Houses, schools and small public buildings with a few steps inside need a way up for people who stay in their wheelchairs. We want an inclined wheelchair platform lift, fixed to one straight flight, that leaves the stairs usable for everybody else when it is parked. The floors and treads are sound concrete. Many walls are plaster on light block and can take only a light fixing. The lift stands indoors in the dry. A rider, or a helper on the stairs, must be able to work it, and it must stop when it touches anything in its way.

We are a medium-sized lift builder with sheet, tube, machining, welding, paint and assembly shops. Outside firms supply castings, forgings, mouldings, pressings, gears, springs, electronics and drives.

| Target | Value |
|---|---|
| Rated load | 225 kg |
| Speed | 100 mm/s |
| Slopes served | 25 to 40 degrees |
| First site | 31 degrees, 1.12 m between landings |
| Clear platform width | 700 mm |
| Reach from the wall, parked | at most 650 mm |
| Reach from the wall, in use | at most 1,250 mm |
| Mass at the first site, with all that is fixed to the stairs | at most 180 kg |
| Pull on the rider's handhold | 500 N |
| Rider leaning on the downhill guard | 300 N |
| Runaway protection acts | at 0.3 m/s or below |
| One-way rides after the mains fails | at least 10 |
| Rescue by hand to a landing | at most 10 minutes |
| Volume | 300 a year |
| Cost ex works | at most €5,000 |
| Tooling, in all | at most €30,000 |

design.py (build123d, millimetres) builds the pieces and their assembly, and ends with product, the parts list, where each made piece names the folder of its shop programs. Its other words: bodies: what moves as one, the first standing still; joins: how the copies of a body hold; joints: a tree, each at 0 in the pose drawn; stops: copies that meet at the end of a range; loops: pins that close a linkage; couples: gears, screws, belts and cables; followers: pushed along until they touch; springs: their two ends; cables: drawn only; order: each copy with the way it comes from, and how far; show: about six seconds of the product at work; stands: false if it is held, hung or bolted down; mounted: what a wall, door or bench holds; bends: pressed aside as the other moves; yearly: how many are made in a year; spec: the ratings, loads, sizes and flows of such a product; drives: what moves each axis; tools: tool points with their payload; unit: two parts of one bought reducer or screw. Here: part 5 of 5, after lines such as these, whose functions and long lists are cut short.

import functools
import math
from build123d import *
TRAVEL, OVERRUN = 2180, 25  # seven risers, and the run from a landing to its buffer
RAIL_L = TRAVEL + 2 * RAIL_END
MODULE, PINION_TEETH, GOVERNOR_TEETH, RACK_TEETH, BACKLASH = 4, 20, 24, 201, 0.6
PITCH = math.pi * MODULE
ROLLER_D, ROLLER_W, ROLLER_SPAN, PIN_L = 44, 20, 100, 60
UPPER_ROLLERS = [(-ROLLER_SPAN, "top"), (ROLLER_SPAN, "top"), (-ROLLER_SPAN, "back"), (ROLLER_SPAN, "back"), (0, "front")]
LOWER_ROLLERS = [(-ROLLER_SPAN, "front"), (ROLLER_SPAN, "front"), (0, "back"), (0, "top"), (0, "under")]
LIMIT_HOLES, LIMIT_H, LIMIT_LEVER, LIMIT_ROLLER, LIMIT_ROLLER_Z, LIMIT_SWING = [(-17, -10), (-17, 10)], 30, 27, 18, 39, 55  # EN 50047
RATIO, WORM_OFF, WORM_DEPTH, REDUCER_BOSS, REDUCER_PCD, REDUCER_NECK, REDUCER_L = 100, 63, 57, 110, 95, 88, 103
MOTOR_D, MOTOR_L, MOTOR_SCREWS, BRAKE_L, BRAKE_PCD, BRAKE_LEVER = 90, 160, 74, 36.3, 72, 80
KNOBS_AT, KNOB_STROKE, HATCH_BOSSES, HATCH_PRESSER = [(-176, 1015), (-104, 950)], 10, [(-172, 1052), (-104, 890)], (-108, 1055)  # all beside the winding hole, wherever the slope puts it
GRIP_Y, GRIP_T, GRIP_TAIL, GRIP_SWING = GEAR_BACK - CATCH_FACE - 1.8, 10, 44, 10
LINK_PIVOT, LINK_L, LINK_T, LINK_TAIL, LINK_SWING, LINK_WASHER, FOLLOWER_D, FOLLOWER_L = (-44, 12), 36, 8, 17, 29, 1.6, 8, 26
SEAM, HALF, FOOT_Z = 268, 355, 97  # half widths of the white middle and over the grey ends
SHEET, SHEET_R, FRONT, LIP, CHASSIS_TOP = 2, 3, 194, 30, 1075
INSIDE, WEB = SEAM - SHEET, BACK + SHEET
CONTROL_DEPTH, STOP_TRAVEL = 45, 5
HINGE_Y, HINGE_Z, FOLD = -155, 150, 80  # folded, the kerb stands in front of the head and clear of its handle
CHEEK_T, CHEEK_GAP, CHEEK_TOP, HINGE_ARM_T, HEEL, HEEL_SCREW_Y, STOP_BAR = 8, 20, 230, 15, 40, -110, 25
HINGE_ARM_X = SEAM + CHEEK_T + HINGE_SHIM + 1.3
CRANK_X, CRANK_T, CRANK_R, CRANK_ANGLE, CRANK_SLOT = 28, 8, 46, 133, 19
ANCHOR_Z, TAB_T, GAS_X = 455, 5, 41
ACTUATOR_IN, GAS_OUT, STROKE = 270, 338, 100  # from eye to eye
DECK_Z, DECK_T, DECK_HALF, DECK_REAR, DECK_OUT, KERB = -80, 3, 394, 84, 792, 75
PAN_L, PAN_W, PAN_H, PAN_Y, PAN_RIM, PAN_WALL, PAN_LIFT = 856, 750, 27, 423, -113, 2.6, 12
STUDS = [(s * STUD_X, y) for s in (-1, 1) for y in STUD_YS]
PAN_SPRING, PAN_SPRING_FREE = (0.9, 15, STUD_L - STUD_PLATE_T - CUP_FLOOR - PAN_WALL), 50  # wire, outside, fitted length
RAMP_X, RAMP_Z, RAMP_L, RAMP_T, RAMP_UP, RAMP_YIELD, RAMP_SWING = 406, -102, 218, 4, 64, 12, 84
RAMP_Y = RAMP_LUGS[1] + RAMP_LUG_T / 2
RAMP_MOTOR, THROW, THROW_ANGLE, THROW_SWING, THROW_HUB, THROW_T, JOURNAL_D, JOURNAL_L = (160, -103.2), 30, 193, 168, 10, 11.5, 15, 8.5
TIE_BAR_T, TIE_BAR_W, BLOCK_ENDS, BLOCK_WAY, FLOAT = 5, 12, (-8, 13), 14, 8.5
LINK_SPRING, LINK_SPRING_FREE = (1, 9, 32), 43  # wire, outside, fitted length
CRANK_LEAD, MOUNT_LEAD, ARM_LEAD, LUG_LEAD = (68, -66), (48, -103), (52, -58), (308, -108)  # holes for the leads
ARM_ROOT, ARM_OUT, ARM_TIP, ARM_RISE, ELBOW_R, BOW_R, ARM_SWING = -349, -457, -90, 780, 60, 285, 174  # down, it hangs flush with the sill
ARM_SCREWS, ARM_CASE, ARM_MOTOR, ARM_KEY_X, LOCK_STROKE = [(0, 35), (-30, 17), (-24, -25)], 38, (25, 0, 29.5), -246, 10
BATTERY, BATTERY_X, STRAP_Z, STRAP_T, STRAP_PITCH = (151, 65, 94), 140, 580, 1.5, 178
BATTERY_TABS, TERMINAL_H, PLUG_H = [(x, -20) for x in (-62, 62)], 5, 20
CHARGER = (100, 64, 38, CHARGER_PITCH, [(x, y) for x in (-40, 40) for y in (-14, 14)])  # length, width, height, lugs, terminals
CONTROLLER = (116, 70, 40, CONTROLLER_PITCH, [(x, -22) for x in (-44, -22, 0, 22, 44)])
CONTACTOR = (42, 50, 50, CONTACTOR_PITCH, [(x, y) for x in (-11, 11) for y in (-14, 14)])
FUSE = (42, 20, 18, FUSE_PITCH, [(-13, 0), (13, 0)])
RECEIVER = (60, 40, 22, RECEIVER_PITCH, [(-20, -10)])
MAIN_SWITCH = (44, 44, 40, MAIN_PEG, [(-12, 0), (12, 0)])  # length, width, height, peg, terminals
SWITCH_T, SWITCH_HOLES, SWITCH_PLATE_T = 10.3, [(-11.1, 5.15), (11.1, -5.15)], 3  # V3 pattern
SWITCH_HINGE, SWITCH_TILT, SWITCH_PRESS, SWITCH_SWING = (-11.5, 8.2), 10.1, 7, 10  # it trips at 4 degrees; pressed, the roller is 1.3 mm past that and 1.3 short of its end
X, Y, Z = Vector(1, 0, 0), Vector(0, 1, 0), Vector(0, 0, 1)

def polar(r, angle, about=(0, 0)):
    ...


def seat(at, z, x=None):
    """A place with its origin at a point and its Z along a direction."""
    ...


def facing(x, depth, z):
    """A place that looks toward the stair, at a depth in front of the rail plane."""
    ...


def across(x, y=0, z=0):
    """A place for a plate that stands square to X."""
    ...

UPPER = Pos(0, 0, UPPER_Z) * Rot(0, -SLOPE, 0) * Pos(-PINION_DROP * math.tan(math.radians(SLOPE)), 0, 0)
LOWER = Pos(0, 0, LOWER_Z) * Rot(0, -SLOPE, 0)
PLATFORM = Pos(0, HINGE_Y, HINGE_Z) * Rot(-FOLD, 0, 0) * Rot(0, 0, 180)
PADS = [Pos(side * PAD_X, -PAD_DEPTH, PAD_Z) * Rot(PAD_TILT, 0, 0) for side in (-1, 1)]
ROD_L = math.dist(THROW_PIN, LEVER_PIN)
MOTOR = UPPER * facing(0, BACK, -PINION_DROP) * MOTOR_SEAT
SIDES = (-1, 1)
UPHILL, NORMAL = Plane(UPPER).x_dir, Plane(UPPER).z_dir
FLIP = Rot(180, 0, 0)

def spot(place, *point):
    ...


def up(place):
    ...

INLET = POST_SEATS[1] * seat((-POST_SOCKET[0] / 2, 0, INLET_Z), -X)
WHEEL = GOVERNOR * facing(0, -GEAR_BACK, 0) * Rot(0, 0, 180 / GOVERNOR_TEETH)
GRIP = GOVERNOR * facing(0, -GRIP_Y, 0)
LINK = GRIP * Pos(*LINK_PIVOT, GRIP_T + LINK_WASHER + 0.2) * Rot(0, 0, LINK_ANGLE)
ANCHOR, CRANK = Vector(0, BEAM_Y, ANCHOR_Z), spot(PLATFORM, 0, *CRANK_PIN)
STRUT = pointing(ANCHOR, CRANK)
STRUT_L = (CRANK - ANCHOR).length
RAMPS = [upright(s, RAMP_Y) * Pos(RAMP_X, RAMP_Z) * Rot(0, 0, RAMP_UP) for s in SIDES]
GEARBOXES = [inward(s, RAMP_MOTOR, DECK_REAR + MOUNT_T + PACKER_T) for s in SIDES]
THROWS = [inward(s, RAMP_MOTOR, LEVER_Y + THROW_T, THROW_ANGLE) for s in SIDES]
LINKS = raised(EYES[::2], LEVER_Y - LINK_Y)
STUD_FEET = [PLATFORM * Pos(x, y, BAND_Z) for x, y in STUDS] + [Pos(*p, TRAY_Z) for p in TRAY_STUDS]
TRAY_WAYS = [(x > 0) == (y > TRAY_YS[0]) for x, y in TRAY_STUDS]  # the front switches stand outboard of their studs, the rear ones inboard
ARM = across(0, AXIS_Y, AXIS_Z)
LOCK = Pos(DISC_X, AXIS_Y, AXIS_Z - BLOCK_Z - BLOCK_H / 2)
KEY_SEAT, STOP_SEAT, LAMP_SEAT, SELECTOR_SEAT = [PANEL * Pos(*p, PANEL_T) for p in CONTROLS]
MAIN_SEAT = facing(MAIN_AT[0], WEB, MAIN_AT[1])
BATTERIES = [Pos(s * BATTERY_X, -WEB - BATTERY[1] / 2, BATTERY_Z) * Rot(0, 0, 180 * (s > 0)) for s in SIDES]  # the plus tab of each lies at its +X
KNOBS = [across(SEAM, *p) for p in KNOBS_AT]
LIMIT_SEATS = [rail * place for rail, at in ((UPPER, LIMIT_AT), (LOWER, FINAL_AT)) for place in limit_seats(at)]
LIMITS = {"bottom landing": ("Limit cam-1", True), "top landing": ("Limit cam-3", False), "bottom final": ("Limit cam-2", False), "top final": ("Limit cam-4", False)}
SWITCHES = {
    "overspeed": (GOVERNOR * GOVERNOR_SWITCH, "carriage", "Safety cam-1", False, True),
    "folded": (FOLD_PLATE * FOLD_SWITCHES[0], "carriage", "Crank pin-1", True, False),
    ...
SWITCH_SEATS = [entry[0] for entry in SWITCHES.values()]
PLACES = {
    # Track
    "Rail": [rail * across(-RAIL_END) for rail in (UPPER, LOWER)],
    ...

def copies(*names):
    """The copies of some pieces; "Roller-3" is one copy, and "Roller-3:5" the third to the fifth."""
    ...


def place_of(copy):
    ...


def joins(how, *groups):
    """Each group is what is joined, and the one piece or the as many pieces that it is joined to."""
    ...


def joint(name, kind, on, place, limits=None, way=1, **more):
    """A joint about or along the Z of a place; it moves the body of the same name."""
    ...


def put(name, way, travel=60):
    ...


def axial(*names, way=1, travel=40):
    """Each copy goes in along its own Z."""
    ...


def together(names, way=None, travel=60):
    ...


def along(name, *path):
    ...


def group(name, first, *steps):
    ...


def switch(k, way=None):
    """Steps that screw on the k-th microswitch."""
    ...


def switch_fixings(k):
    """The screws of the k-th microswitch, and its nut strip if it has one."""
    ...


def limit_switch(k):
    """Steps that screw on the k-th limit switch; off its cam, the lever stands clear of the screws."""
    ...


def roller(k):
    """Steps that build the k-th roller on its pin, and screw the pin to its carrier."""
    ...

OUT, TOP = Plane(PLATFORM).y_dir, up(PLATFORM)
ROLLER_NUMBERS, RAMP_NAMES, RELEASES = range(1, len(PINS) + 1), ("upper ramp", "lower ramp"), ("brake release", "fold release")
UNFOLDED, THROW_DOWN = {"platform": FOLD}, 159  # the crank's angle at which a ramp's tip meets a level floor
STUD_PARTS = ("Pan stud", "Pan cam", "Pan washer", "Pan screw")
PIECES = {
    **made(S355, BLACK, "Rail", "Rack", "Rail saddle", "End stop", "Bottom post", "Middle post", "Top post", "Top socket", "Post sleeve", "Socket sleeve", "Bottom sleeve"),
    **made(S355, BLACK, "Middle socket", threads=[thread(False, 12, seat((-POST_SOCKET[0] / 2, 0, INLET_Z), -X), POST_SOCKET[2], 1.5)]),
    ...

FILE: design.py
BODIES = {
    "track": [],
    "pinion": copies("Drive shaft", "Reducer key", "Pinion key", "Pinion", "End washer", "End screw", "Reducer wheel", "Shaft bearing inner ring"),
    "rotor": copies("Travel motor rotor", "Reducer worm", "Brake disc", "Winding hub", "Winding hub screw"),
    "governor": copies("Governor wheel"),
    "clutch": copies("Catch disc", "Governor star", "Star screw", "Governor bush", "Clutch lining", "Pressure ring", "Disc spring", "Clutch nut"),
    "safety cam": copies("Safety cam", "Link washer", "Link screw"),
    "governor link": copies("Governor link", "Follower"),
    **{f"roller {k}": copies(f"Roller-{k}", f"Roller bearing outer ring-{2 * k - 1}:{2 * k}") for k in ROLLER_NUMBERS},
    "platform": copies(
        *("Hinge arm", "Hinge bush", "Fold crank", "Crank boss", "Crank pin", "Fold circlip-2", "Crank washer", "Rear beam", "Front beam", "Main arm", "Joist", "Edge tube"),
        *("Rear lug", "Middle lug", "Front lug", "Ramp bush", "Upper motor mount", "Lower motor mount", "Mount packer", "Crank bush", "Crank stop", "Ramp gearmotor", "Gearmotor screw"),
        *("Deck", "Deck nut", "Deck screw", "Deck mat", "Sill", "Sill screw", "Mount grommet", "Lug grommet", "Pan spring-1:4", "Stud plate", "Pan switch plate"),
        *("Microswitch-6:13", *(name for k in range(6, 14) for name in switch_fixings(k))),
    ),
    "underpan": copies("Underpan", *(f"{name}-1:4" for name in STUD_PARTS)),
    "foot tray": copies("Foot tray", *(f"{name}-5:8" for name in STUD_PARTS)),
    "actuator": copies("Fold actuator"),
    "actuator rod": copies("Fold actuator rod"),
    "gas spring": copies("Gas spring"),
    "gas spring rod": copies("Gas spring rod"),
    **{ramp: copies(f"Ramp-{k}", f"Ramp mat-{k}", f"Ramp shaft-{k}", f"Ramp pin-{4 * k - 3}:{4 * k}", f"Ramp lever-{k}", f"Lever pin-{k}", f"Release pin-{k}") for k, ramp in enumerate(RAMP_NAMES, 1)},
    **{f"{ramp} crank": copies(f"Ramp crank-{k}", f"Ramp gearmotor shaft-{k}", f"Crank screw-{k}", f"Eye washer-{2 * k - 1}:{2 * k}", f"Eye screw-{k}") for k, ramp in enumerate(RAMP_NAMES, 1)},
    **{f"{ramp} block": copies(f"Link block-{k}", f"Link spring-{k}") for k, ramp in enumerate(RAMP_NAMES, 1)},
    **{f"{ramp} link": copies(f"Ramp link-{k}") for k, ramp in enumerate(RAMP_NAMES, 1)},
    "arm": copies("Barrier arm", "Arm plug", "Arm hub", "Wing screw", "Arm shaft", "Dog pin", "Arm key", "Lock hub", "Lock disc", "Striker", "Lock hub pin", "Arm gearmotor output"),
    "arm lock": copies("Lock bolt"),
    "key": copies("Key switch barrel"),
    "main switch": copies("Main switch handle"),
    "stop button": copies("Stop button head"),
    "selector": copies("Selector switch handle"),
    **{f"{name} switch": [f"Microswitch lever-{k}"] for k, name in enumerate(SWITCHES, 1)},
    **{f"{name} switch": [f"Limit switch lever-{k}"] for k, name in enumerate(LIMITS, 1)},
    **{name: [f"Release knob-{k}"] for k, name in enumerate(RELEASES, 1)},
}
BODIES["track"] = copies(*list(PLACES)[: list(PLACES).index("Cable gland")], "Cable gland-1")
BODIES["carriage"] = [copy for copy in copies(*PLACES) if not any(copy in body for body in BODIES.values())]

JOINS = [
    *joins("weld", ("Rack", "Rail-1"), ("Rail saddle-1:3", "Rail-1"), ("Rail saddle-4:6", "Rail-2"), ("Rail lug", "Rail saddle"), ("Rail plug", "Rail"), ("Limit cam", "End stop"), ("Stop spigot", "End stop")),
    *joins("weld", ("Bottom post", "Bottom foot"), ("Middle socket", "Post foot-1"), ("Top socket", "Post foot-2"), ("Middle post", "Middle socket"), ("Top post", "Top socket"), ("Bottom sleeve", "Bottom post")),
    *joins("weld", ("Post sleeve-1", "Middle post"), ("Post sleeve-2", "Top post"), ("Socket sleeve-1", "Middle socket"), ("Socket sleeve-2", "Top socket"), ("Post pad-1", "Middle post"), ("Post pad-2", "Top post"), ("Wall spacer", "Top post")),
    *joins("weld", ("Post sleeve", "Post pad"), ("Foot gusset", "Bottom post"), ("Foot gusset", "Bottom foot")),
    *joins("press", ("Bottom post plug", "Bottom post"), ("Post plug-1", "Middle post"), ("Post plug-2", "Top post"), ("Arm plug", "Barrier arm")),
    *joins("weld", *((name, "Chassis") for name in ("Drive plate", "Guide plate", "Cross beam", "Head beam", "Hinge cheek-1", "Hinge cheek-3", "Inner arm plate", "Switch plate"))),
    *joins("weld", ("Anchor tab", "Cross beam"), ("Hinge cheek-1:2", "Stop bar-1"), ("Hinge cheek-3:4", "Stop bar-2"), ("Lock block", "Inner arm plate"), ("Lock block", "Outer arm plate"), ("Fold switch plate", "Floor plate")),
    *joins("weld", ("Tray bridge", "Floor plate"), ("Tray switch plate", "Floor plate")),
    *joins("weld", ("Governor axle", "Upper carrier"), ("Governor stay", "Upper carrier"), ("Governor stay", "Governor axle"), ("Governor bracket", "Upper carrier"), ("Guard lid", "Gear guard")),
    *joins("weld", ("Lock disc", "Lock hub"), ("Arm hub", "Barrier arm"), ("Mount packer-1", "Upper motor mount"), ("Mount packer-2", "Lower motor mount"), ("Handle post", "Handle plate")),
    *joins("weld", *((name, "Rear beam") for name in ("Main arm", "Fold crank", "Joist")), ("Joist", "Front beam"), ("Main arm", "Front beam"), *((name, "Main arm") for name in ("Hinge arm", "Middle lug", "Front lug"))),
    *joins("weld", *((name, mount) for k, mount in enumerate(("Upper motor mount", "Lower motor mount"), 1) for name in (f"Fold crank-{k}", f"Hinge arm-{k}", f"Main arm-{k}")), ("Rear lug", "Hinge arm")),
    *joins("weld", *((f"Edge tube-{2 * k - 1 + n}", f"{lug} lug-{k}") for k in (1, 2) for n, lug in ((0, "Rear"), (0, "Middle"), (1, "Middle"), (1, "Front")))),
    *joins("weld", ("Stud plate", "Edge tube"), ("Pan switch plate", "Edge tube"), ("Crank boss-1", "Fold crank-2"), ("Crank boss-2", "Fold crank-1")),
    # Bearings, bushes, spring pins and plugs are drawn at their nominal size, without the oversize that holds them
    *joins("press", *((f"Roller bearing outer ring-{2 * k - 1}:{2 * k}", f"Roller-{k}") for k in ROLLER_NUMBERS), ("Shaft bearing outer ring", "Bearing housing"), ("Shaft bearing inner ring", "Drive shaft")),
    *joins("press", *((f"Roller bearing inner ring-{2 * k - 1}:{2 * k}", f"Roller pin-{k}") for k in ROLLER_NUMBERS)),
    *joins("press", ("Carrier pivot", "Lower carrier"), ("Governor bush", "Catch disc"), ("Follower", "Governor link"), ("Hinge bush", "Hinge arm"), ("Winding pin", "Winding crank")),
    *joins("press", *((f"Ramp bush-{3 * k - 2 + n}", f"{lug} lug-{k}") for k in (1, 2) for n, lug in enumerate(("Rear", "Middle", "Front")))),
    *joins("press", ("Crank bush-1", "Upper motor mount"), ("Crank bush-2", "Lower motor mount"), ("Crank stop-1:2", "Upper motor mount"), ("Crank stop-3:4", "Lower motor mount")),
    *joins("press", ("Arm bush-1", "Outer arm plate"), ("Arm bush-2", "Inner arm plate"), ("Dog pin", "Arm shaft"), ("Lock hub pin", "Lock hub"), ("Striker", "Lock disc"), ("Arm stop", "Inner arm plate")),
    *joins("press", ("Lever pin", "Ramp lever"), ("Ramp pin-1:4", "Ramp shaft-1"), ("Ramp pin-5:8", "Ramp shaft-2"), ("Handle pin", "Handle end"), ("Handle pin", "Handle bar")),
    *joins("crimp", ("Cover nut-1:20", "Chassis"), ("Cover nut-21:23", "Floor plate"), ("Mounting nut", "Chassis"), ("Deck nut-1:3", "Main arm-1"), ("Deck nut-4:6", "Main arm-2")),
    *joins("glue", ("Deck mat", "Deck"), ("Ramp mat", "Ramp"), ("Cap boss-1:2", "Arm cap"), ("Cap boss-3", "Plain cap"), ("Hatch boss", "Plain cap")),
    *joins("clamp", ("Tool clip", "Winding crank")),
    *joins("snap", ("Release pin", "Ramp lever")),
    *joins("solder", ("Board connector", "Control board")),
]

JOINTS = [
    joint("carriage", "slide", "track", UPPER * across(0), [-OVERRUN, TRAVEL + OVERRUN]),
    joint("pinion", "hinge", "carriage", place_of("Shaft bearing inner ring")),
    joint("rotor", "hinge", "carriage", MOTOR),
    joint("governor", "hinge", "carriage", place_of("Governor bush"), way=-1),
    joint("clutch", "hinge", "governor", WHEEL, holds_by=["Clutch lining-1", "Governor wheel-1"]),
    joint("safety cam", "hinge", "carriage", GRIP, [-GRIP_SWING, GRIP_SWING], holds_by=["Centring leaf-1", "Safety cam-1"]),
    joint("governor link", "hinge", "safety cam", LINK, [-1, LINK_SWING]),
    *(joint(f"roller {k}", "hinge", "carriage", place_of(f"Roller-{k}")) for k in ROLLER_NUMBERS),
    joint("platform", "hinge", "carriage", across(0, HINGE_Y, HINGE_Z), [0, FOLD]),
    joint("underpan", "slide", "platform", STUD_FEET[0], [0, PAN_LIFT]),
    joint("foot tray", "slide", "carriage", STUD_FEET[4], [0, PAN_LIFT]),
    *(joint(name, "hinge", "carriage", across(x, ANCHOR.Y, ANCHOR.Z), [-2, 3]) for name, x in (("actuator", 0), ("gas spring", GAS_X))),
    joint("actuator rod", "slide", "actuator", STRUT, [ACTUATOR_IN - STRUT_L, ACTUATOR_IN + STROKE - STRUT_L]),
    joint("gas spring rod", "slide", "gas spring", place_of("Gas spring"), [GAS_OUT - STROKE - STRUT_L, GAS_OUT - STRUT_L]),
    *(joint(f"{ramp} crank", "hinge", "platform", place, [0, THROW_SWING], -s, after=UNFOLDED) for ramp, place, s in zip(RAMP_NAMES, THROWS, SIDES)),
    *(joint(ramp, "hinge", "platform", place, [-RAMP_YIELD, RAMP_SWING], -1, after=UNFOLDED) for ramp, place in zip(RAMP_NAMES, RAMPS)),
    *(joint(f"{ramp} block", "hinge", f"{ramp} crank", place) for ramp, place in zip(RAMP_NAMES, LINKS)),
    *(joint(f"{ramp} link", "slide", f"{ramp} block", place * across(0), [0, FLOAT - 0.3], -1) for ramp, place in zip(RAMP_NAMES, LINKS)),
    joint("arm", "hinge", "carriage", place_of("Lock hub"), [0, ARM_SWING], after={**UNFOLDED, "arm lock": LOCK_STROKE}),
    joint("arm lock", "slide", "carriage", LOCK, [0, LOCK_STROKE], -1),
    joint("key", "hinge", "carriage", KEY_SEAT, [0, 90], -1, holds_by=["Key switch-1", "Key switch barrel-1"]),
    joint("main switch", "hinge", "carriage", MAIN_SEAT, [0, 90], holds_by=["Main switch-1", "Main switch handle-1"]),
    joint("stop button", "slide", "carriage", STOP_SEAT, [0, STOP_TRAVEL], -1, holds_by=["Stop button-1", "Stop button head-1"]),
    joint("selector", "hinge", "carriage", SELECTOR_SEAT, [-45, 45], -1, holds_by="hand"),
    *(joint(f"{name} switch", "hinge", body, place_of(f"Microswitch lever-{k}"), [-SWITCH_PRESS * pressed, SWITCH_SWING - SWITCH_PRESS * pressed], -1) for k, (name, (_, body, _, pressed, _)) in enumerate(SWITCHES.items(), 1)),
    *(joint(f"{name} switch", "hinge", "carriage", place * Pos(0, 0, LIMIT_H), [-LIMIT_SWING * pressed, 80 - LIMIT_SWING * pressed]) for place, (name, (_, pressed)) in zip(LIMIT_SEATS, LIMITS.items())),
    *(joint(name, "slide", "carriage", KNOBS[k - 1], [0, KNOB_STROKE], holds_by="hand") for k, name in enumerate(RELEASES, 1)),
]


def cable(d, colour, *way):
    """A way of points and places; a place gives the direction too, and a word names the body that carries what follows."""
    body, stations = "carriage", []
    for item in way:
        if isinstance(item, str):
            body = item
        else:
            stations.append((body, item.position, up(item)) if isinstance(item, Location) else (body, Vector(item), None))
    legs = [(b[1] - a[1]).normalized() for a, b in zip(stations, stations[1:])]
    runs = [stations[0][2], *(a + b for a, b in zip(legs, legs[1:])), -stations[-1][2]]
    return {"d": d, "finish": f"{colour} rubber", "through": [[body, at, (axis * axis.dot(run) if axis else run).normalized()] for (body, at, axis), run in zip(stations, runs)]}


def plug(k, side=0):
    return place_of(f"Board connector-{k}") * Pos(4 * side, 0, PLUG_H)


def terminal(copy, sizes, k):
    return place_of(copy) * Pos(*sizes[4][k], sizes[2] + TERMINAL_H)


def pole(k, side):
    return BATTERIES[k - 1] * Pos(*BATTERY_TABS[side > 0], BATTERY[2] + 8)


def lead(k, sideways=False):
    """Where the k-th microswitch's lead leaves it."""
    return SWITCH_SEATS[k - 1] * (seat((15.9, -6.5, SWITCH_T / 2), -Y) if sideways else seat((17.9, -3, SWITCH_T / 2), X))


def limit_lead(k):
    return LIMIT_SEATS[k - 1] * seat((-74, 0, LIMIT_H / 2), -X)


def eyelet(k, x, y):
    return place_of(f"Grommet-{k}") * Pos(x, y, -SHEET / 2)


def on(place, *points):
    return [spot(place, *point) for point in points]


def to_panel(k, side, x, seat_of):
    behind = seat_of * Pos(0, 0, -CONTROL_DEPTH)
    return cable(4, "grey", plug(k, side), (x, -160, 810), (x, -125, 900), (x + 10, -140, 985), spot(behind, -25 if behind.position.X > -100 else 0, -8, -24), behind)


def to_platform(k, side, lane, shift, *rest):
    """Down to the fold axis, along a crank and through it into the room under the sill; side: 1 downhill, -1 uphill."""
    x, (v, z) = side * (CRANK_X - CRANK_T / 2 - 2.4), polar(5, shift, CRANK_LEAD)
    off = (v - CRANK_LEAD[0] + z - CRANK_LEAD[1]) / 1.4
    down = [(lane, -168, 630 + 20 * (k - 10)), (lane + 25, -183, 560), (-50 + off, -178, 330), (-side * 8, -172 + off, 235)]
    along_crank = [*(PLATFORM * seat((x, a + off / 2, b + off), Y - Z) for a, b in ((16, -16), (47, -49))), spot(PLATFORM, side * 16, v - 7, z + 5)]
    return cable(4, "black", plug(k, side), *down, "platform", *along_crank, PLATFORM * across(side * CRANK_X, v, z), *rest)


def sided(side, *points):
    return on(PLATFORM, *((side * x, v, z) for x, v, z in points))


# The trailing cable is 1.8 m long, for the 1.6 m from its post to the top landing; at the bottom landing the rest lies behind the carriage.
SLACK = [(600, 50, 8), (470, 65, 3), (330, 118, 3), (170, 120, 3), (135, 148, 3), (170, 176, 3), (340, 176, 3), (510, 172, 3), (545, 135, 12), (440, 55, 40)]

# Supply rails
#   24 V AC, 3.5 A, from the building's fused safety transformer: up the middle post and by the trailing cable to the charger. No mains reaches the lift.
#   24 V DC, 30 A: two batteries in series, floated at 27.6 V, through the fuse, the main switch and both contactors to the motor controller; 6 mm2.
#   24 V DC, 9 A: from behind the main switch to J9 and the board's own fuse; 5 V, 0.1 A for the microcontroller comes from the board's regulator.
# Loads and inputs
#   Travel motor, 26 A: motor controller, which takes up, down and enable from J10.
#   Contactor coils, 0.2 A each (J1), and brake, 0.8 A (J7): a transistor each, fed through the stop circuit, with Zener clamps for a quick drop.
#     The contactors' mirror contacts are read before each start (J7).
#   Stop circuit, in series: key and stop button (J13), rescue hatch (J15), final limits (J3), overspeed switch (J6). Beyond these, two branches are live in every pose.
#     Pose: platform folded (J2), or platform open, arm level (J8) and both ramp cranks up (J15); then the arm lock's contact (J5). It feeds one contactor and the direction relays' coils.
#     Edges (J12): the uphill ramp going up; the foot tray's four switches, the downhill ramp and the pan's four going down. An obstacle forces their NC contacts open.
#       Through the direction's relay they feed the other contactor and the brake.
#   Bridge drivers, fed by a relay that holds only at a landing (J4). A shunt reads their current, and each stops at its switch or stop. Relays that the switches work free each one:
#     Fold actuator, 2 A (J2): it unfolds only while the downward edges are closed, and can always fold away; its limit falls toward folded, to 100 N at the platform's edge.
#     Ramp gearmotors, 1.5 A (J11): the downhill one at the bottom landing only; the uphill one at the top only, with the platform open and the arm level.
#     Arm gearmotor, 3.2 A (J6), and lock solenoid, 0.5 A (J5): at the bottom landing, or at the top with the platform folded.
#       The arm goes below level only with the platform open, and a fold begins only once the level switch has read it level, or on its way up.
#       The solenoid is switched on first, and the motor then lifts the arm's weight off the bolt. Up and down, the arm ends on a stop pin, facing its notch.
#       The level switch closes 5 degrees early: the solenoid drops, the arm creeps until the bolt falls into the flared notch, and the lock's contact stops it.
#   Beacon (J3) and lamp (J14), 0.15 A. Selector (J14): held at a landing it also opens or shuts arm and ramp.
#   Receiver (J16): call, send, fold and unfold from a keyed hold-to-run station at each landing; these hang on the walls and are not drawn
CABLES = [
    cable(6, "white", "track", INLET * Pos(0, 0, 22), (810, 112, 215), (730, 100, 70), *SLACK, "carriage", (330, -10, 80), (225, -25, 155), place_of("Cable gland-2") * Pos(0, 0, 20), place_of("Cable gland-2") * Pos(0, 0, -8), (212, -135, 190), (234, -166, 270), (238, -168, 450), (238, -168, 690), terminal("Charger", CHARGER, 2)),
    cable(3, "red", terminal("Charger", CHARGER, 1), (160, -162, 650), (40, -165, 560), terminal("Fuse", FUSE, 0)),
    cable(3, "black", terminal("Charger", CHARGER, 0), (211, -148, 648), (205, -112, 636), pole(2, -1)),
    cable(5, "red", pole(1, 1), (-52, -142, 634), (-18, -142, 595), terminal("Fuse", FUSE, 1)),
    cable(5, "black", pole(1, -1), (-186, -150, 626), (-60, -172, 622), (48, -125, 636), pole(2, 1)),
    cable(5, "red", terminal("Fuse", FUSE, 0), (-22, -162, 532), (-72, -168, 470), (-95, -168, 385), (-170, -162, 365), terminal("Main switch", MAIN_SWITCH, 1)),
    cable(5, "red", terminal("Main switch", MAIN_SWITCH, 0), (-198, -166, 378), (-125, -172, 435), terminal("Contactor-1", CONTACTOR, 3)),
    cable(5, "red", terminal("Contactor-1", CONTACTOR, 1), (-156, -168, 452), terminal("Contactor-2", CONTACTOR, 3)),
    cable(5, "red", terminal("Contactor-2", CONTACTOR, 1), (-180, -174, 484), (-40, -180, 505), (95, -170, 450), terminal("Motor controller", CONTROLLER, 0)),
    cable(5, "black", terminal("Motor controller", CONTROLLER, 1), (140, -165, 455), (170, -175, 600), (190, -128, 636), pole(2, -1)),
    *(cable(5, colour, terminal("Motor controller", CONTROLLER, k), (x, -172, 460), (x + 20, -184, 640), (x + 40, -165, 810), MOTOR * seat((y, MOTOR_D / 2, MOTOR_L - 15), Y)) for colour, k, x, y in (("red", 2, 160, 4), ("black", 3, 176, -4))),
    cable(4, "red", plug(9, -1), (-115, -155, 630), (-98, -170, 560), (-102, -168, 478), terminal("Contactor-1", CONTACTOR, 3)),
    cable(4, "black", plug(9, 1), (-112, -165, 640), (40, -180, 612), (170, -135, 636), pole(2, -1)),
    cable(4, "grey", plug(10), (-118, -168, 656), (-70, -176, 630), (60, -180, 540), (190, -172, 450), terminal("Motor controller", CONTROLLER, 4)),
    cable(4, "grey", plug(1, -1), (-226, -162, 615), (-222, -170, 460), terminal("Contactor-2", CONTACTOR, 0)),
    cable(4, "grey", plug(1, 1), (-216, -166, 620), (-170, -172, 460), terminal("Contactor-1", CONTACTOR, 0)),
    cable(4, "grey", plug(7, 1), (-230, -168, 750), (-232, -172, 600), (-210, -172, 455), terminal("Contactor-2", CONTACTOR, 2)),
    cable(4, "grey", terminal("Contactor-2", CONTACTOR, 2), (-145, -168, 415), terminal("Contactor-1", CONTACTOR, 2)),
    cable(4, "grey", plug(7, -1), (-205, -168, 800), (-175, -176, 860), (-60, -160, 960), (118, -150, 994), MOTOR * seat((0, -43.5, MOTOR_L + 16), -Y)),
    cable(4, "black", plug(2, -1), (-212, -168, 640), (-150, -168, 560), (-25, -165, 478), "actuator", STRUT * seat((-41, 0, 18), -Z)),
    cable(4, "grey", plug(2, 1), (-216, -172, 650), (-212, -180, 600), (-160, -182, 400), (-75, -178, 200), (-52, -172, 130), lead(2, True)),
    cable(4, "grey", plug(8, -1), (-214, -172, 770), (-206, -184, 600), (-150, -184, 400), (-60, -165, 240), lead(3)),
    cable(4, "grey", plug(8, 1), (-236, -148, 790), eyelet(3, 3, 0), (-284, -165, 790), *(Pos(-283, -188, z) for z in (845, 885)), (-283, -208, 945), lead(4)),
    *(cable(4, "grey", plug(3, -1), (-208 + x, -170, 670), (-180 + x, -178, 620), (-85 + x, -165, 470), (-64 + x, -125, 410), eyelet(2, x, 0), *on(LOWER, *way), limit_lead(k)) for k, x, way in ((3, -3, [(10, -50, 140), (40, 0, 128), (30, 14, 100)]), (4, 3, [(-18, -50, 128), (-36, -22, 104)]))),
    cable(4, "grey", plug(3, 1), (-200, -172, 730), (-165, -165, 880), (-60, -150, 1060), (190, -110, 1085), PADS[1] * seat((0, 0, -14), -Z)),
    cable(4, "grey", plug(4, -1), (-200, -158, 750), (-186, -125, 836), eyelet(1, -4, 2), *on(UPPER, (-85, -48, 127), (-25, -12, 108)), limit_lead(1)),
    cable(4, "grey", plug(4, 1), (-192, -162, 755), (-176, -125, 838), eyelet(1, 4, 2), *on(UPPER, (-65, -55, 122), (10, -25, 100)), limit_lead(2)),
    cable(5, "grey", plug(5), eyelet(3, -3, 0), LOCK * seat((0, 0, -75), -Z)),
    cable(4, "black", plug(6, -1), (-205, -162, 790), (-185, -145, 868), ARM * Pos(0, 0, -INSIDE) * seat((ARM_MOTOR[0], -75, ARM_MOTOR[2] + 28), Z)),
    cable(4, "grey", plug(6, 1), (-204, -152, 785), (-184, -122, 834), eyelet(1, 0, -4), *on(UPPER, (-125, -58, 112), (-146, -64, 60), (-135, -76, 0), (-135, -76, -35), (-148, -58, -120), (-128, -35, -162), (-96, -35, -162)), lead(1, True)),
    cable(4, "grey", plug(15, 1), (-125, -160, 800), (-100, -150, 900), (40, -142, 1040), (200, -104, 1056), lead(5, True)),
    cable(4, "grey", plug(16), (-128, -152, 840), (-98, -140, 905), terminal("Receiver", RECEIVER, 0)),
    *(to_platform(11, s, -118, 0, *sided(s, (46, 70, -88)), PLATFORM * facing(s * MOUNT_LEAD[0], -DECK_REAR, MOUNT_LEAD[1]), GEARBOXES[s > 0] * seat((-92, 0, -16.5), -X)) for s in SIDES),
    *(to_platform(15, s, -110, 240, *sided(s, (58, 74, -88), (82, 79, -112)), lead(6 + (s > 0), True)) for s in SIDES),
    *(to_platform(12, s, -126, 120, *sided(s, (60, 53, -58)), *(PLATFORM * across(s * x, *ARM_LEAD) for x in (90, HINGE_ARM_X, HINGE_ARM_X + HINGE_ARM_T)), *sided(s, (310, 55, -76), (316, 62, -102), (330, 74, -115), (350, 78, -122)), lead(8 + (s > 0), True)) for s in SIDES),
    *(
        cable(3, "black", "platform", lead(8 + (s > 0), True), *sided(s, (350, 78, -122), (320, 74, -111)), PLATFORM * facing(s * LUG_LEAD[0], -DECK_REAR - 3, LUG_LEAD[1]), *sided(s, (318, 102, -113), (350, 105, -116), (363, 118, -117)), lead(11 + s, True))
        for s in SIDES
    ),
    *(cable(3, "black", "platform", lead(11 + s, True), *sided(s, (363, 142, -117), (350, 200, -116)), PLATFORM * facing(s * LUG_LEAD[0], -RAMP_Y, LUG_LEAD[1]), *sided(s, (350, 646, -116), (363, 704, -117)), lead(12 + s, True)) for s in SIDES),
    cable(4, "black", plug(12), (-140, -172, 655), (-138, -186, 560), (-135, -184, 400), (-140, -140, 190), (-148, -118, 118), lead(15, True)),
    cable(3, "black", lead(15, True), *((x, y, FOOT_Z + 5) for x, y in ((-140, -108), (-90, -102), (90, -102), (140, -108))), lead(17, True)),
    *(cable(3, "black", lead(16 + s, True), *((s * x, y, FOOT_Z + 5) for x, y in ((157, -127), (172, -141), (240, -142), (253, -155))), lead(15 + s, True)) for s in SIDES),
    to_panel(13, -1, -158, KEY_SEAT),
    to_panel(13, 1, -150, STOP_SEAT),
    to_panel(14, -1, -142, LAMP_SEAT),
    to_panel(14, 1, -134, SELECTOR_SEAT),
    # Release wires
    cable(1.5, "grey", KNOBS[0] * Pos(0, 0, -8) * FLIP, MOTOR * Pos(0, 6 - BRAKE_LEVER, MOTOR_L + BRAKE_L - 2)),
    cable(5, "black", KNOBS[1] * Pos(0, 0, -8), (242, -102, 940), (240, -100, 905), (252, -104, 800), (248, -150, 620), (190, -182, 520), (60, -165, 475), "actuator", STRUT * seat((-54, 8, 18), -Z)),
]


def rail_steps(k, *more):
    lugs = f"{3 * k - 2}:{3 * k}"
    return group(f"rail {k}", f"Rail-{k}", *more, put(f"Rail saddle-{lugs}", Y), put(f"Rail lug-{lugs}", Y), axial(f"Rail plug-{k}", f"Rail plug-{k + 2}", way=-1))


def finger_steps(name, *screws):
    """Steps that screw on a carrier's two finger guards, the downhill one first."""
    return [step for k, numbers in enumerate(screws, 1) for step in put(f"{name}-{k}", UPHILL * (-1) ** k, 20) + axial(f"Finger guard screw-{numbers}", travel=12)]


def stop_steps(k):
    return group(f"stop {k}", f"End stop-{k}", axial(f"Stop spigot-{k}", f"Limit cam-{k}", f"Buffer-{k}"))


def fit_stop(k):
    return put(f"@stop {k}", up(place_of(f"End stop bolt-{k}")), 90) + axial(f"End stop bolt-{k}")


def ramp_steps(k):
    two, four, link = f"{2 * k - 1}:{2 * k}", f"{4 * k - 3}:{4 * k}", Plane(LINKS[k - 1]).x_dir
    return [
        {"put": copies(f"Ramp gearmotor-{k}", f"Ramp gearmotor shaft-{k}"), "path": [OUT * 22, TOP * 60]},
        *axial(f"Gearmotor screw-{four}", f"Crank stop-{two}", f"Crank bush-{k}", f"Ramp crank-{k}", f"Crank screw-{k}", f"Ramp bush-{3 * k - 2}:{3 * k}", travel=22),
        *put(f"Ramp-{k}", TOP),
        *put(f"Ramp shaft-{k}", OUT, 725),
        *put(f"Ramp lever-{k}", -OUT, 20),
        *axial(f"Ramp pin-{four}", way=-1, travel=28),
        *axial(f"Lever pin-{k}", f"Ramp mat-{k}", travel=28),
        *switch(5 + k),
        *switch(7 + k),
        *along(f"Ramp link-{k}", TOP * 6, link * 200),
        *along(f"Link spring-{k}", link * -20.5, -OUT * 30),
        *put(f"Link block-{k}", -OUT, 20),
        *put(f"Eye washer-{2 * k - 1}", TOP, 30),
        *axial(f"Eye washer-{2 * k}", travel=10),
        *axial(f"Eye screw-{k}", f"Release pin-{k}", travel=24),
    ]


def control_steps(name, mover, nut):
    way = up(place_of(name))
    return together([name, mover] if mover else [name], way) + put(f"Panel nut-{nut}", -way, 45) + (put(f"{name} contacts", -way, 10) if f"{name} contacts" in PLACES else [])


ORDER = [
    # Weldments and small groups
    *rail_steps(1, put("Rack", -NORMAL)),
    *rail_steps(2),
    *(step for k in (1, 2, 3, 4) for step in stop_steps(k)),
    *(step for k in ROLLER_NUMBERS for step in roller(k)[0]),
    *group("jack screw", "Jack screw", axial("Jack nut", way=-1)),
    *group("upper carrier", "Upper carrier", put("Governor axle", Y), put("Governor stay", Y), put("Governor bracket", Y), put("@jack screw", up(place_of("Jack screw")), 20), axial("Carrier bolt-1:4"), *(roller(k)[1] for k in range(1, 6)), axial("Leaf spacer", "Centring leaf", "Leaf screw", travel=8), limit_switch(1), limit_switch(2), switch(1), finger_steps("Finger guard", "1:2", "3:4")),
    *group("lower carrier", "Lower carrier", put("Carrier pivot", -Y), axial("Carrier bolt-5", "Carrier bolt-7"), *(roller(k)[1] for k in (9, 10, 6, 7, 8)), axial("Carrier bolt-6", "Carrier bolt-8"), limit_switch(3), limit_switch(4), finger_steps("Lower finger guard", "5:7", "8:10")),
    *group("governor link", "Governor link", axial("Follower", way=-1)),
    *group("safety cam", "Safety cam", axial("Link washer"), put("@governor link", -Y), axial("Link screw")),
    *group("governor wheel", "Catch disc", axial("Governor star", "Star screw", "Governor bush"), axial("Clutch lining-1", "Governor wheel", "Clutch lining-2", "Pressure ring", "Disc spring", way=-1), axial("Clutch nut")),
    *group("winding crank", "Winding crank", axial("Winding pin")),
    *group("gear guard", "Gear guard", put("Guard lid", -Y, 120)),
    *group("drive shaft", "Drive shaft", axial("Reducer key")),
    *group("travel drive", ["Reducer case", "Reducer wheel", "Reducer worm"], together(["Travel motor", "Travel motor rotor"], UPHILL), axial("Motor screw"), together(["Brake", "Brake disc"], UPHILL), axial("Brake screw", "Winding hub", "Winding hub screw", travel=50)),
    *group("lock disc", "Lock hub", axial("Lock disc", "Striker")),
    *group("arm shaft", "Arm shaft", axial("Arm key", "Dog pin")),
    *group("control board", "Control board", axial("Board connector")),
    *group("arm cap", "Arm cap", axial("Cap boss-1:2", way=-1, travel=90)),
    *group("plain cap", "Plain cap", axial("Cap boss-3", "Hatch boss", way=-1, travel=90)),
    *(step for k in (1, 2) for step in group(f"handle bracket {k}", f"Handle plate-{k}", axial(f"Handle post-{k}"))),
    *group(
        "floor",
        "Floor plate",
        *(put(name, Z) for name in ("Fold switch plate", "Tray bridge", "Tray switch plate")),
        axial("Cover nut-21:23", travel=12),
        *(switch(k) for k in (2, 3)),
        *(switch(k, -X if way else X) for k, way in enumerate(TRAY_WAYS, 14)),
        axial("Pan stud-5:8", travel=60),
        axial("Pan spring-5:8", "Pan cam-5:8", way=-1, travel=45),
        put("Foot tray", -Z),
        axial("Pan washer-5:8", "Pan screw-5:8", travel=15),
    ),
    *group("handle", "Handle bar", axial("Handle end"), axial("Handle pin", way=-1, travel=45)),
    *group("barrier arm", "Barrier arm", put("Arm hub", X), axial("Arm plug")),
    *group(
        "head",
        "Head cover",
        axial("Control panel"),
        *(control_steps(*c) for c in (("Key switch", "Key switch barrel", 1), ("Stop button", "Stop button head", 2), ("Signal lamp", None, 3), ("Selector switch", "Selector switch handle", 4), ("Blanking plug", None, 5), ("Beacon", "Beacon lens", 6))),
    ),
    *group(
        "platform",
        "Rear beam",
        *(put(name, TOP) for name in ("Main arm", "Joist", "Front beam", "Hinge arm", "Fold crank", "Crank boss", "Upper motor mount", "Lower motor mount", "Mount packer", "Rear lug", "Middle lug", "Front lug", "Edge tube")),
        *(along(f"{name}-{k}", Plane(PLATFORM).x_dir * math.copysign(8, -x), -TOP * 60) for name in ("Pan switch plate", "Stud plate") for k, (x, _) in enumerate(STUDS, 1)),
        axial("Hinge bush", "Deck nut"),
        axial("Mount grommet", "Lug grommet", travel=10),
        ramp_steps(1),
        ramp_steps(2),
        *(switch(k, -TOP) for k in (10, 11, 12, 13)),
        axial("Pan stud-1:4", travel=60),
        axial("Pan spring-1:4", "Pan cam-1:4", way=-1, travel=45),
        put("Deck", TOP),
        axial("Deck screw", "Deck mat", "Sill", "Sill screw", "Underpan", "Pan washer-1:4", "Pan screw-1:4", travel=70),
    ),
    # The carriage
    *group(
        "carriage",
        "Chassis",
        *(put(name, Z, 1100) for name in ("Guide plate", "Cross beam", "Drive plate", "Head beam", "Switch plate")),
        *(put(name, -Y, 120) for name in ("Anchor tab", "Hinge cheek", "Stop bar", "Inner arm plate", "Lock block", "Outer arm plate")),
        axial("Cover nut-1:20", "Mounting nut", travel=12),
        *(along(copy, -X * 12, -Y * 110) for copy in copies("Arm stop")),
        *(together([f"Release bush-{k}", f"Release knob-{k}"], X, 20) for k in (1, 2)),
        *(along(copy, -X * 60, -Y * 120) for copy in copies("Gland nut-2:3")),
        axial("Tool clip", "Clip screw", travel=14),
        switch(5, -X),
        axial("Heel screw", "Heel nut", travel=70),
        put("@upper carrier", Y),
        put("@lower carrier", Y),
        axial("Carrier washer", "Carrier nut"),
        along("@travel drive", -Y * 18, -X * 25, -Y * 120),
        along("Bearing housing", Y * 4.3, UPHILL * 30, Y * 9, -NORMAL * 180),
        axial("Reducer screw", travel=30),
        put("@drive shaft", Y, 210),
        together(["Shaft bearing inner ring", "Shaft bearing outer ring"], Y),
        axial("End washer-1", "End screw-1", "Pinion key", travel=20),
        put("@safety cam", Y),
        put("@governor wheel", Y, 80),
        put("Pinion", Y),
        axial("Governor circlip", "End washer-2", "End screw-2", travel=20),
        put("@gear guard", Y, 170),
        axial("Guard screw", "Lid screw", travel=12),
        *(along(f"Arm bush-{k}", up(place_of(f"Arm bush-{k}")) * 12, -Y * 70) for k in (1, 2)),
        put("@lock disc", -Y, 100),
        put("@arm shaft", -X, 170),
        axial("Lock hub pin", travel=50),
        switch(4, -Y),
        together(["Lock solenoid", "Lock bolt"], -Z),
        together(["Arm gearmotor", "Arm gearmotor output"], X, 45),
        axial("Arm gearmotor screw", travel=55),
        axial("Grommet", "Cable gland-2", "Gland nut-1", "Standoff", travel=120),
        put("@control board", -Y, 110),
        *(put(name, -Y, 110) for name in ("Battery", "Battery strap", "Charger", "Motor controller", "Contactor", "Fuse", "Receiver")),
        together(["Main switch", "Main switch handle"], -Y, 110),
        axial("Panel nut-7", way=-1),
        axial("Board screw", "Charger screw", "Mounting screw", travel=110),
        together(["Fold actuator", "Fold actuator rod"], -Y, 120),
        together(["Gas spring", "Gas spring rod"], -Y, 120),
        axial("Anchor pin", way=-1, travel=75),
        axial("Fold circlip-1", travel=8),
        put("@arm cap", -X, 130),
        put("@winding crank", X),
        put("@plain cap", X, 100),
        axial("Hatch screw", travel=105),
        *(put(f"@handle bracket {k}", -Y) for k in (1, 2)),
        axial("Cap screw", "Handle plate screw", travel=20),
        put("@head", -Y, 170),
        put("@handle", -Y),
        axial("Handle screw", "Front cover", "Cover screw-1:6", "Cover screw-13:14", travel=45),
        along("@platform", -Z * 60, -Y * 250),
        put("Hinge shim", -Z),
        axial("Hinge pin", way=-1, travel=55),
        put("Crank washer", -Z),
        along("Crank pin", -X * 90, -Z * 60),
        axial("Hinge circlip", "Fold circlip-2", travel=8),
        put("@floor", -Z),
        along("Lower side cover", -X * 48, Y * 150),
        along("Upper side cover", X * 48, Y * 150),
        axial("Floor screw", "Cover screw-7:12", travel=12),
        put("@barrier arm", -X),
        axial("Wing screw", travel=45),
    ),
    # On the stair. The anchor holes are drilled first, from a template, while nothing stands in the drill's way
    # The posts come welded to their feet and sleeves; the track is bolted together clear of the wall, then set on its holes, packed and anchored
    *together(["Bottom foot", "Post foot"]),
    *axial("Bottom post", "Middle socket", "Top socket", travel=90),
    *axial("Middle post", "Top post", "Bottom sleeve", "Post sleeve", "Socket sleeve", travel=160),
    *put("Foot gusset", -Y),
    *axial("Post pad", "Wall spacer", way=-1),
    *axial("Bottom post plug", "Post plug", "Cable gland-1", travel=160),
    *(step for k in (1, 2) for step in put(f"@rail {k}", -Y)),
    *axial("Post washer", "Bottom post bolt", "Post bolt", travel=110),
    *fit_stop(1),
    *fit_stop(2),
    # The carriage comes with drive and overspeed gear tested. It is hoisted onto the rails' top ends until both gears mesh, and wound down with the crank
    *put("@carriage", UPHILL, RAIL_L + 200),
    *fit_stop(3),
    *fit_stop(4),
    # Last, the heel screws and the open switch are set to tilt the platform 1.3 degrees nose up, so that under the rated load its underpan lets it reach the bottom landing
]

product = {
    "name": "Inclined wheelchair platform lift",
    "yearly": 300,
    "pieces": PIECES,
    "bodies": BODIES,
    "joins": JOINS,
    "joints": JOINTS,
    "stops": [
        {"joint": "carriage", "at": -OVERRUN, "between": ["Upper carrier-1", "Buffer-1"]},
        {"joint": "carriage", "at": TRAVEL + OVERRUN, "between": ["Upper carrier-1", "Buffer-3"]},
        {"joint": "platform", "at": FOLD, "between": ["Hinge arm-2", "Heel screw-1"]},
        *({"joint": "arm", "at": at, "between": ["Striker-1", f"Arm stop-{k}"]} for k, at in enumerate((0, ARM_SWING), 1)),
        {"joint": "underpan", "at": 0, "between": ["Pan stud-1", "Stud plate-1"]},
        {"joint": "underpan", "at": PAN_LIFT, "between": ["Pan stud-1", "Deck-1"]},
        {"joint": "foot tray", "at": 0, "between": ["Pan stud-5", "Tray bridge-1"]},
        {"joint": "foot tray", "at": PAN_LIFT, "between": ["Foot tray-1", "Floor plate-1"]},
        *({"joint": "safety cam", "at": s * GRIP_SWING, "between": ["Safety cam-1", "Governor stay-1"]} for s in SIDES),
        *({"joint": f"{ramp} link", "at": 0, "between": [f"Link block-{k}", f"Ramp link-{k}"]} for k, ramp in enumerate(RAMP_NAMES, 1)),
        *({"joint": f"{ramp} crank", "at": at, "between": [f"Ramp crank-{k}", f"Crank stop-{2 * k - 1 + (at > 0)}"]} for k, ramp in enumerate(RAMP_NAMES, 1) for at in (0, THROW_SWING)),
    ],

    "loops": [
        *({"between": [body, "platform"], "at": CRANK + X * x, "axis": X} for body, x in (("actuator rod", 0), ("gas spring rod", GAS_X))),
        *({"between": [f"{ramp} link", ramp], "at": spot(place, ROD_L, 0, 0), "axis": OUT} for ramp, place in zip(RAMP_NAMES, LINKS)),
    ],
    "couples": [
        {"follows": "pinion", "drive": "carriage", "ratio": -360 / (PITCH * PINION_TEETH), "between": ["Pinion-1", "Rack-1"]},
        {"follows": "rotor", "drive": "pinion", "ratio": RATIO, "between": ["Reducer worm-1", "Reducer wheel-1"], "unit": True},
        {"follows": "governor", "drive": "carriage", "ratio": -360 / (PITCH * GOVERNOR_TEETH), "between": ["Governor wheel-1", "Rack-1"]},
        *(
            {"follows": f"roller {k}", "drive": "carriage", "friction": True, "ratio": (-360 if side in ("top", "back") else 360) / (math.pi * ROLLER_D), "between": [f"Roller-{k}", f"Rail-{1 + (k > len(UPPER_ROLLERS))}"]}
            for k, (_, side) in enumerate(UPPER_ROLLERS + LOWER_ROLLERS, 1)
        ),
    ],
    "followers": [
        {"joint": "governor link", "between": ["Follower-1", "Governor star-1"], "toward": -1},
        *({"joint": f"{name} switch", "between": [f"Microswitch lever-{k}", cam], "toward": -1} for k, (name, (_, _, cam, _, _)) in enumerate(SWITCHES.items(), 1)),
        *({"joint": f"{name} switch", "between": [f"Limit switch lever-{k}", cam], "toward": -1} for k, (name, (cam, _)) in enumerate(LIMITS.items(), 1)),
        *({"joint": f"{ramp} link", "between": [f"Ramp link-{k}", f"Link block-{k}"], "toward": -1} for k, ramp in enumerate(RAMP_NAMES, 1)),
    ],
    "bends": [["Centring leaf-1", "Safety cam-1"]],
    "springs": [
        *(
            {"copy": f"Pan spring-{k}", "from": [hung, place.position], "to": [frame, spot(place, 0, 0, PAN_SPRING[2])]}
            for k, (place, (hung, frame)) in enumerate(zip(PLACES["Pan spring"], 4 * [("underpan", "platform")] + 4 * [("foot tray", "carriage")]), 1)
        ),
        *({"copy": f"Link spring-{k}", "from": [f"{ramp} block", place.position], "to": [f"{ramp} link", spot(place, 0, 0, LINK_SPRING[2])]} for k, (ramp, place) in enumerate(zip(RAMP_NAMES, PLACES["Link spring"]), 1)),
    ],
    "drives": [
        {"joint": "carriage", "by": ["Travel motor-1", "Travel motor rotor-1"], "rated": 2500, "peak": 3250, "speed": 100, "brake": True},
        # The fold drive lifts the empty platform only, 105 N m at most: 3,000 N on a lever of 31 to 46, and the gas spring's 1,000 N
        # Open, the heels lie on their screws and carry the passenger, and the actuator has 1.4 of its stroke left
        {"joint": "platform", "by": ["Fold actuator-1", "Fold actuator rod-1"], "rated": 120, "peak": 120, "speed": 7, "brake": True},
        *({"joint": f"{ramp} crank", "by": [f"Ramp gearmotor-{k}", f"Ramp gearmotor shaft-{k}"], "rated": 3.5, "peak": 6, "speed": 60, "brake": True} for k, ramp in enumerate(RAMP_NAMES, 1)),
        {"joint": "arm", "by": ["Arm gearmotor-1", "Arm gearmotor output-1"], "rated": 20, "peak": 25, "speed": 24, "brake": True},
        {"joint": "arm lock", "by": ["Lock solenoid-1", "Lock bolt-1"], "rated": 15, "peak": 25, "speed": 100},
    ],
    "tools": [{"on": "Deck-1", "at": spot(PLATFORM, 0, RAMP_Y, DECK_Z), "payload_kg": 225}],
    "cables": CABLES,
    "order": ORDER,
    "show": [
        {"move": {"key": 90}, "seconds": 0.2},
        {"move": {"platform": FOLD, "arm lock": LOCK_STROKE}, "seconds": 1.5},
        {"move": {"lower ramp crank": THROW_DOWN}, "seconds": 0.7},
        {"move": {"lower ramp crank": 0, "arm": 90}, "seconds": 1},
        {"move": {"arm lock": 0, "selector": 45}, "seconds": 0.2},
        {"move": {"carriage": TRAVEL}, "seconds": 3},
        {"move": {"selector": 0, "upper ramp crank": THROW_DOWN}, "seconds": 0.7},
    ],
    "stands": False,
    "mounted": copies("Bottom foot", "Post foot"),  # by M12 anchors, and one M10 through the wall spacer, which the installer picks to suit the stair and which are not drawn
    "spec": {
        "grams": 163000,  # an estimate: 115 kg that travel, and 48 kg of track
        "volts": 24,
        "watts": 500,
        "loads": [{"joint": "platform", "newton_metres": 1140}, {"on": "Handle bar-1", "newtons": 500, "way": -Y}, {"on": "Barrier arm-1", "newtons": 300, "way": -X}],
    },
}
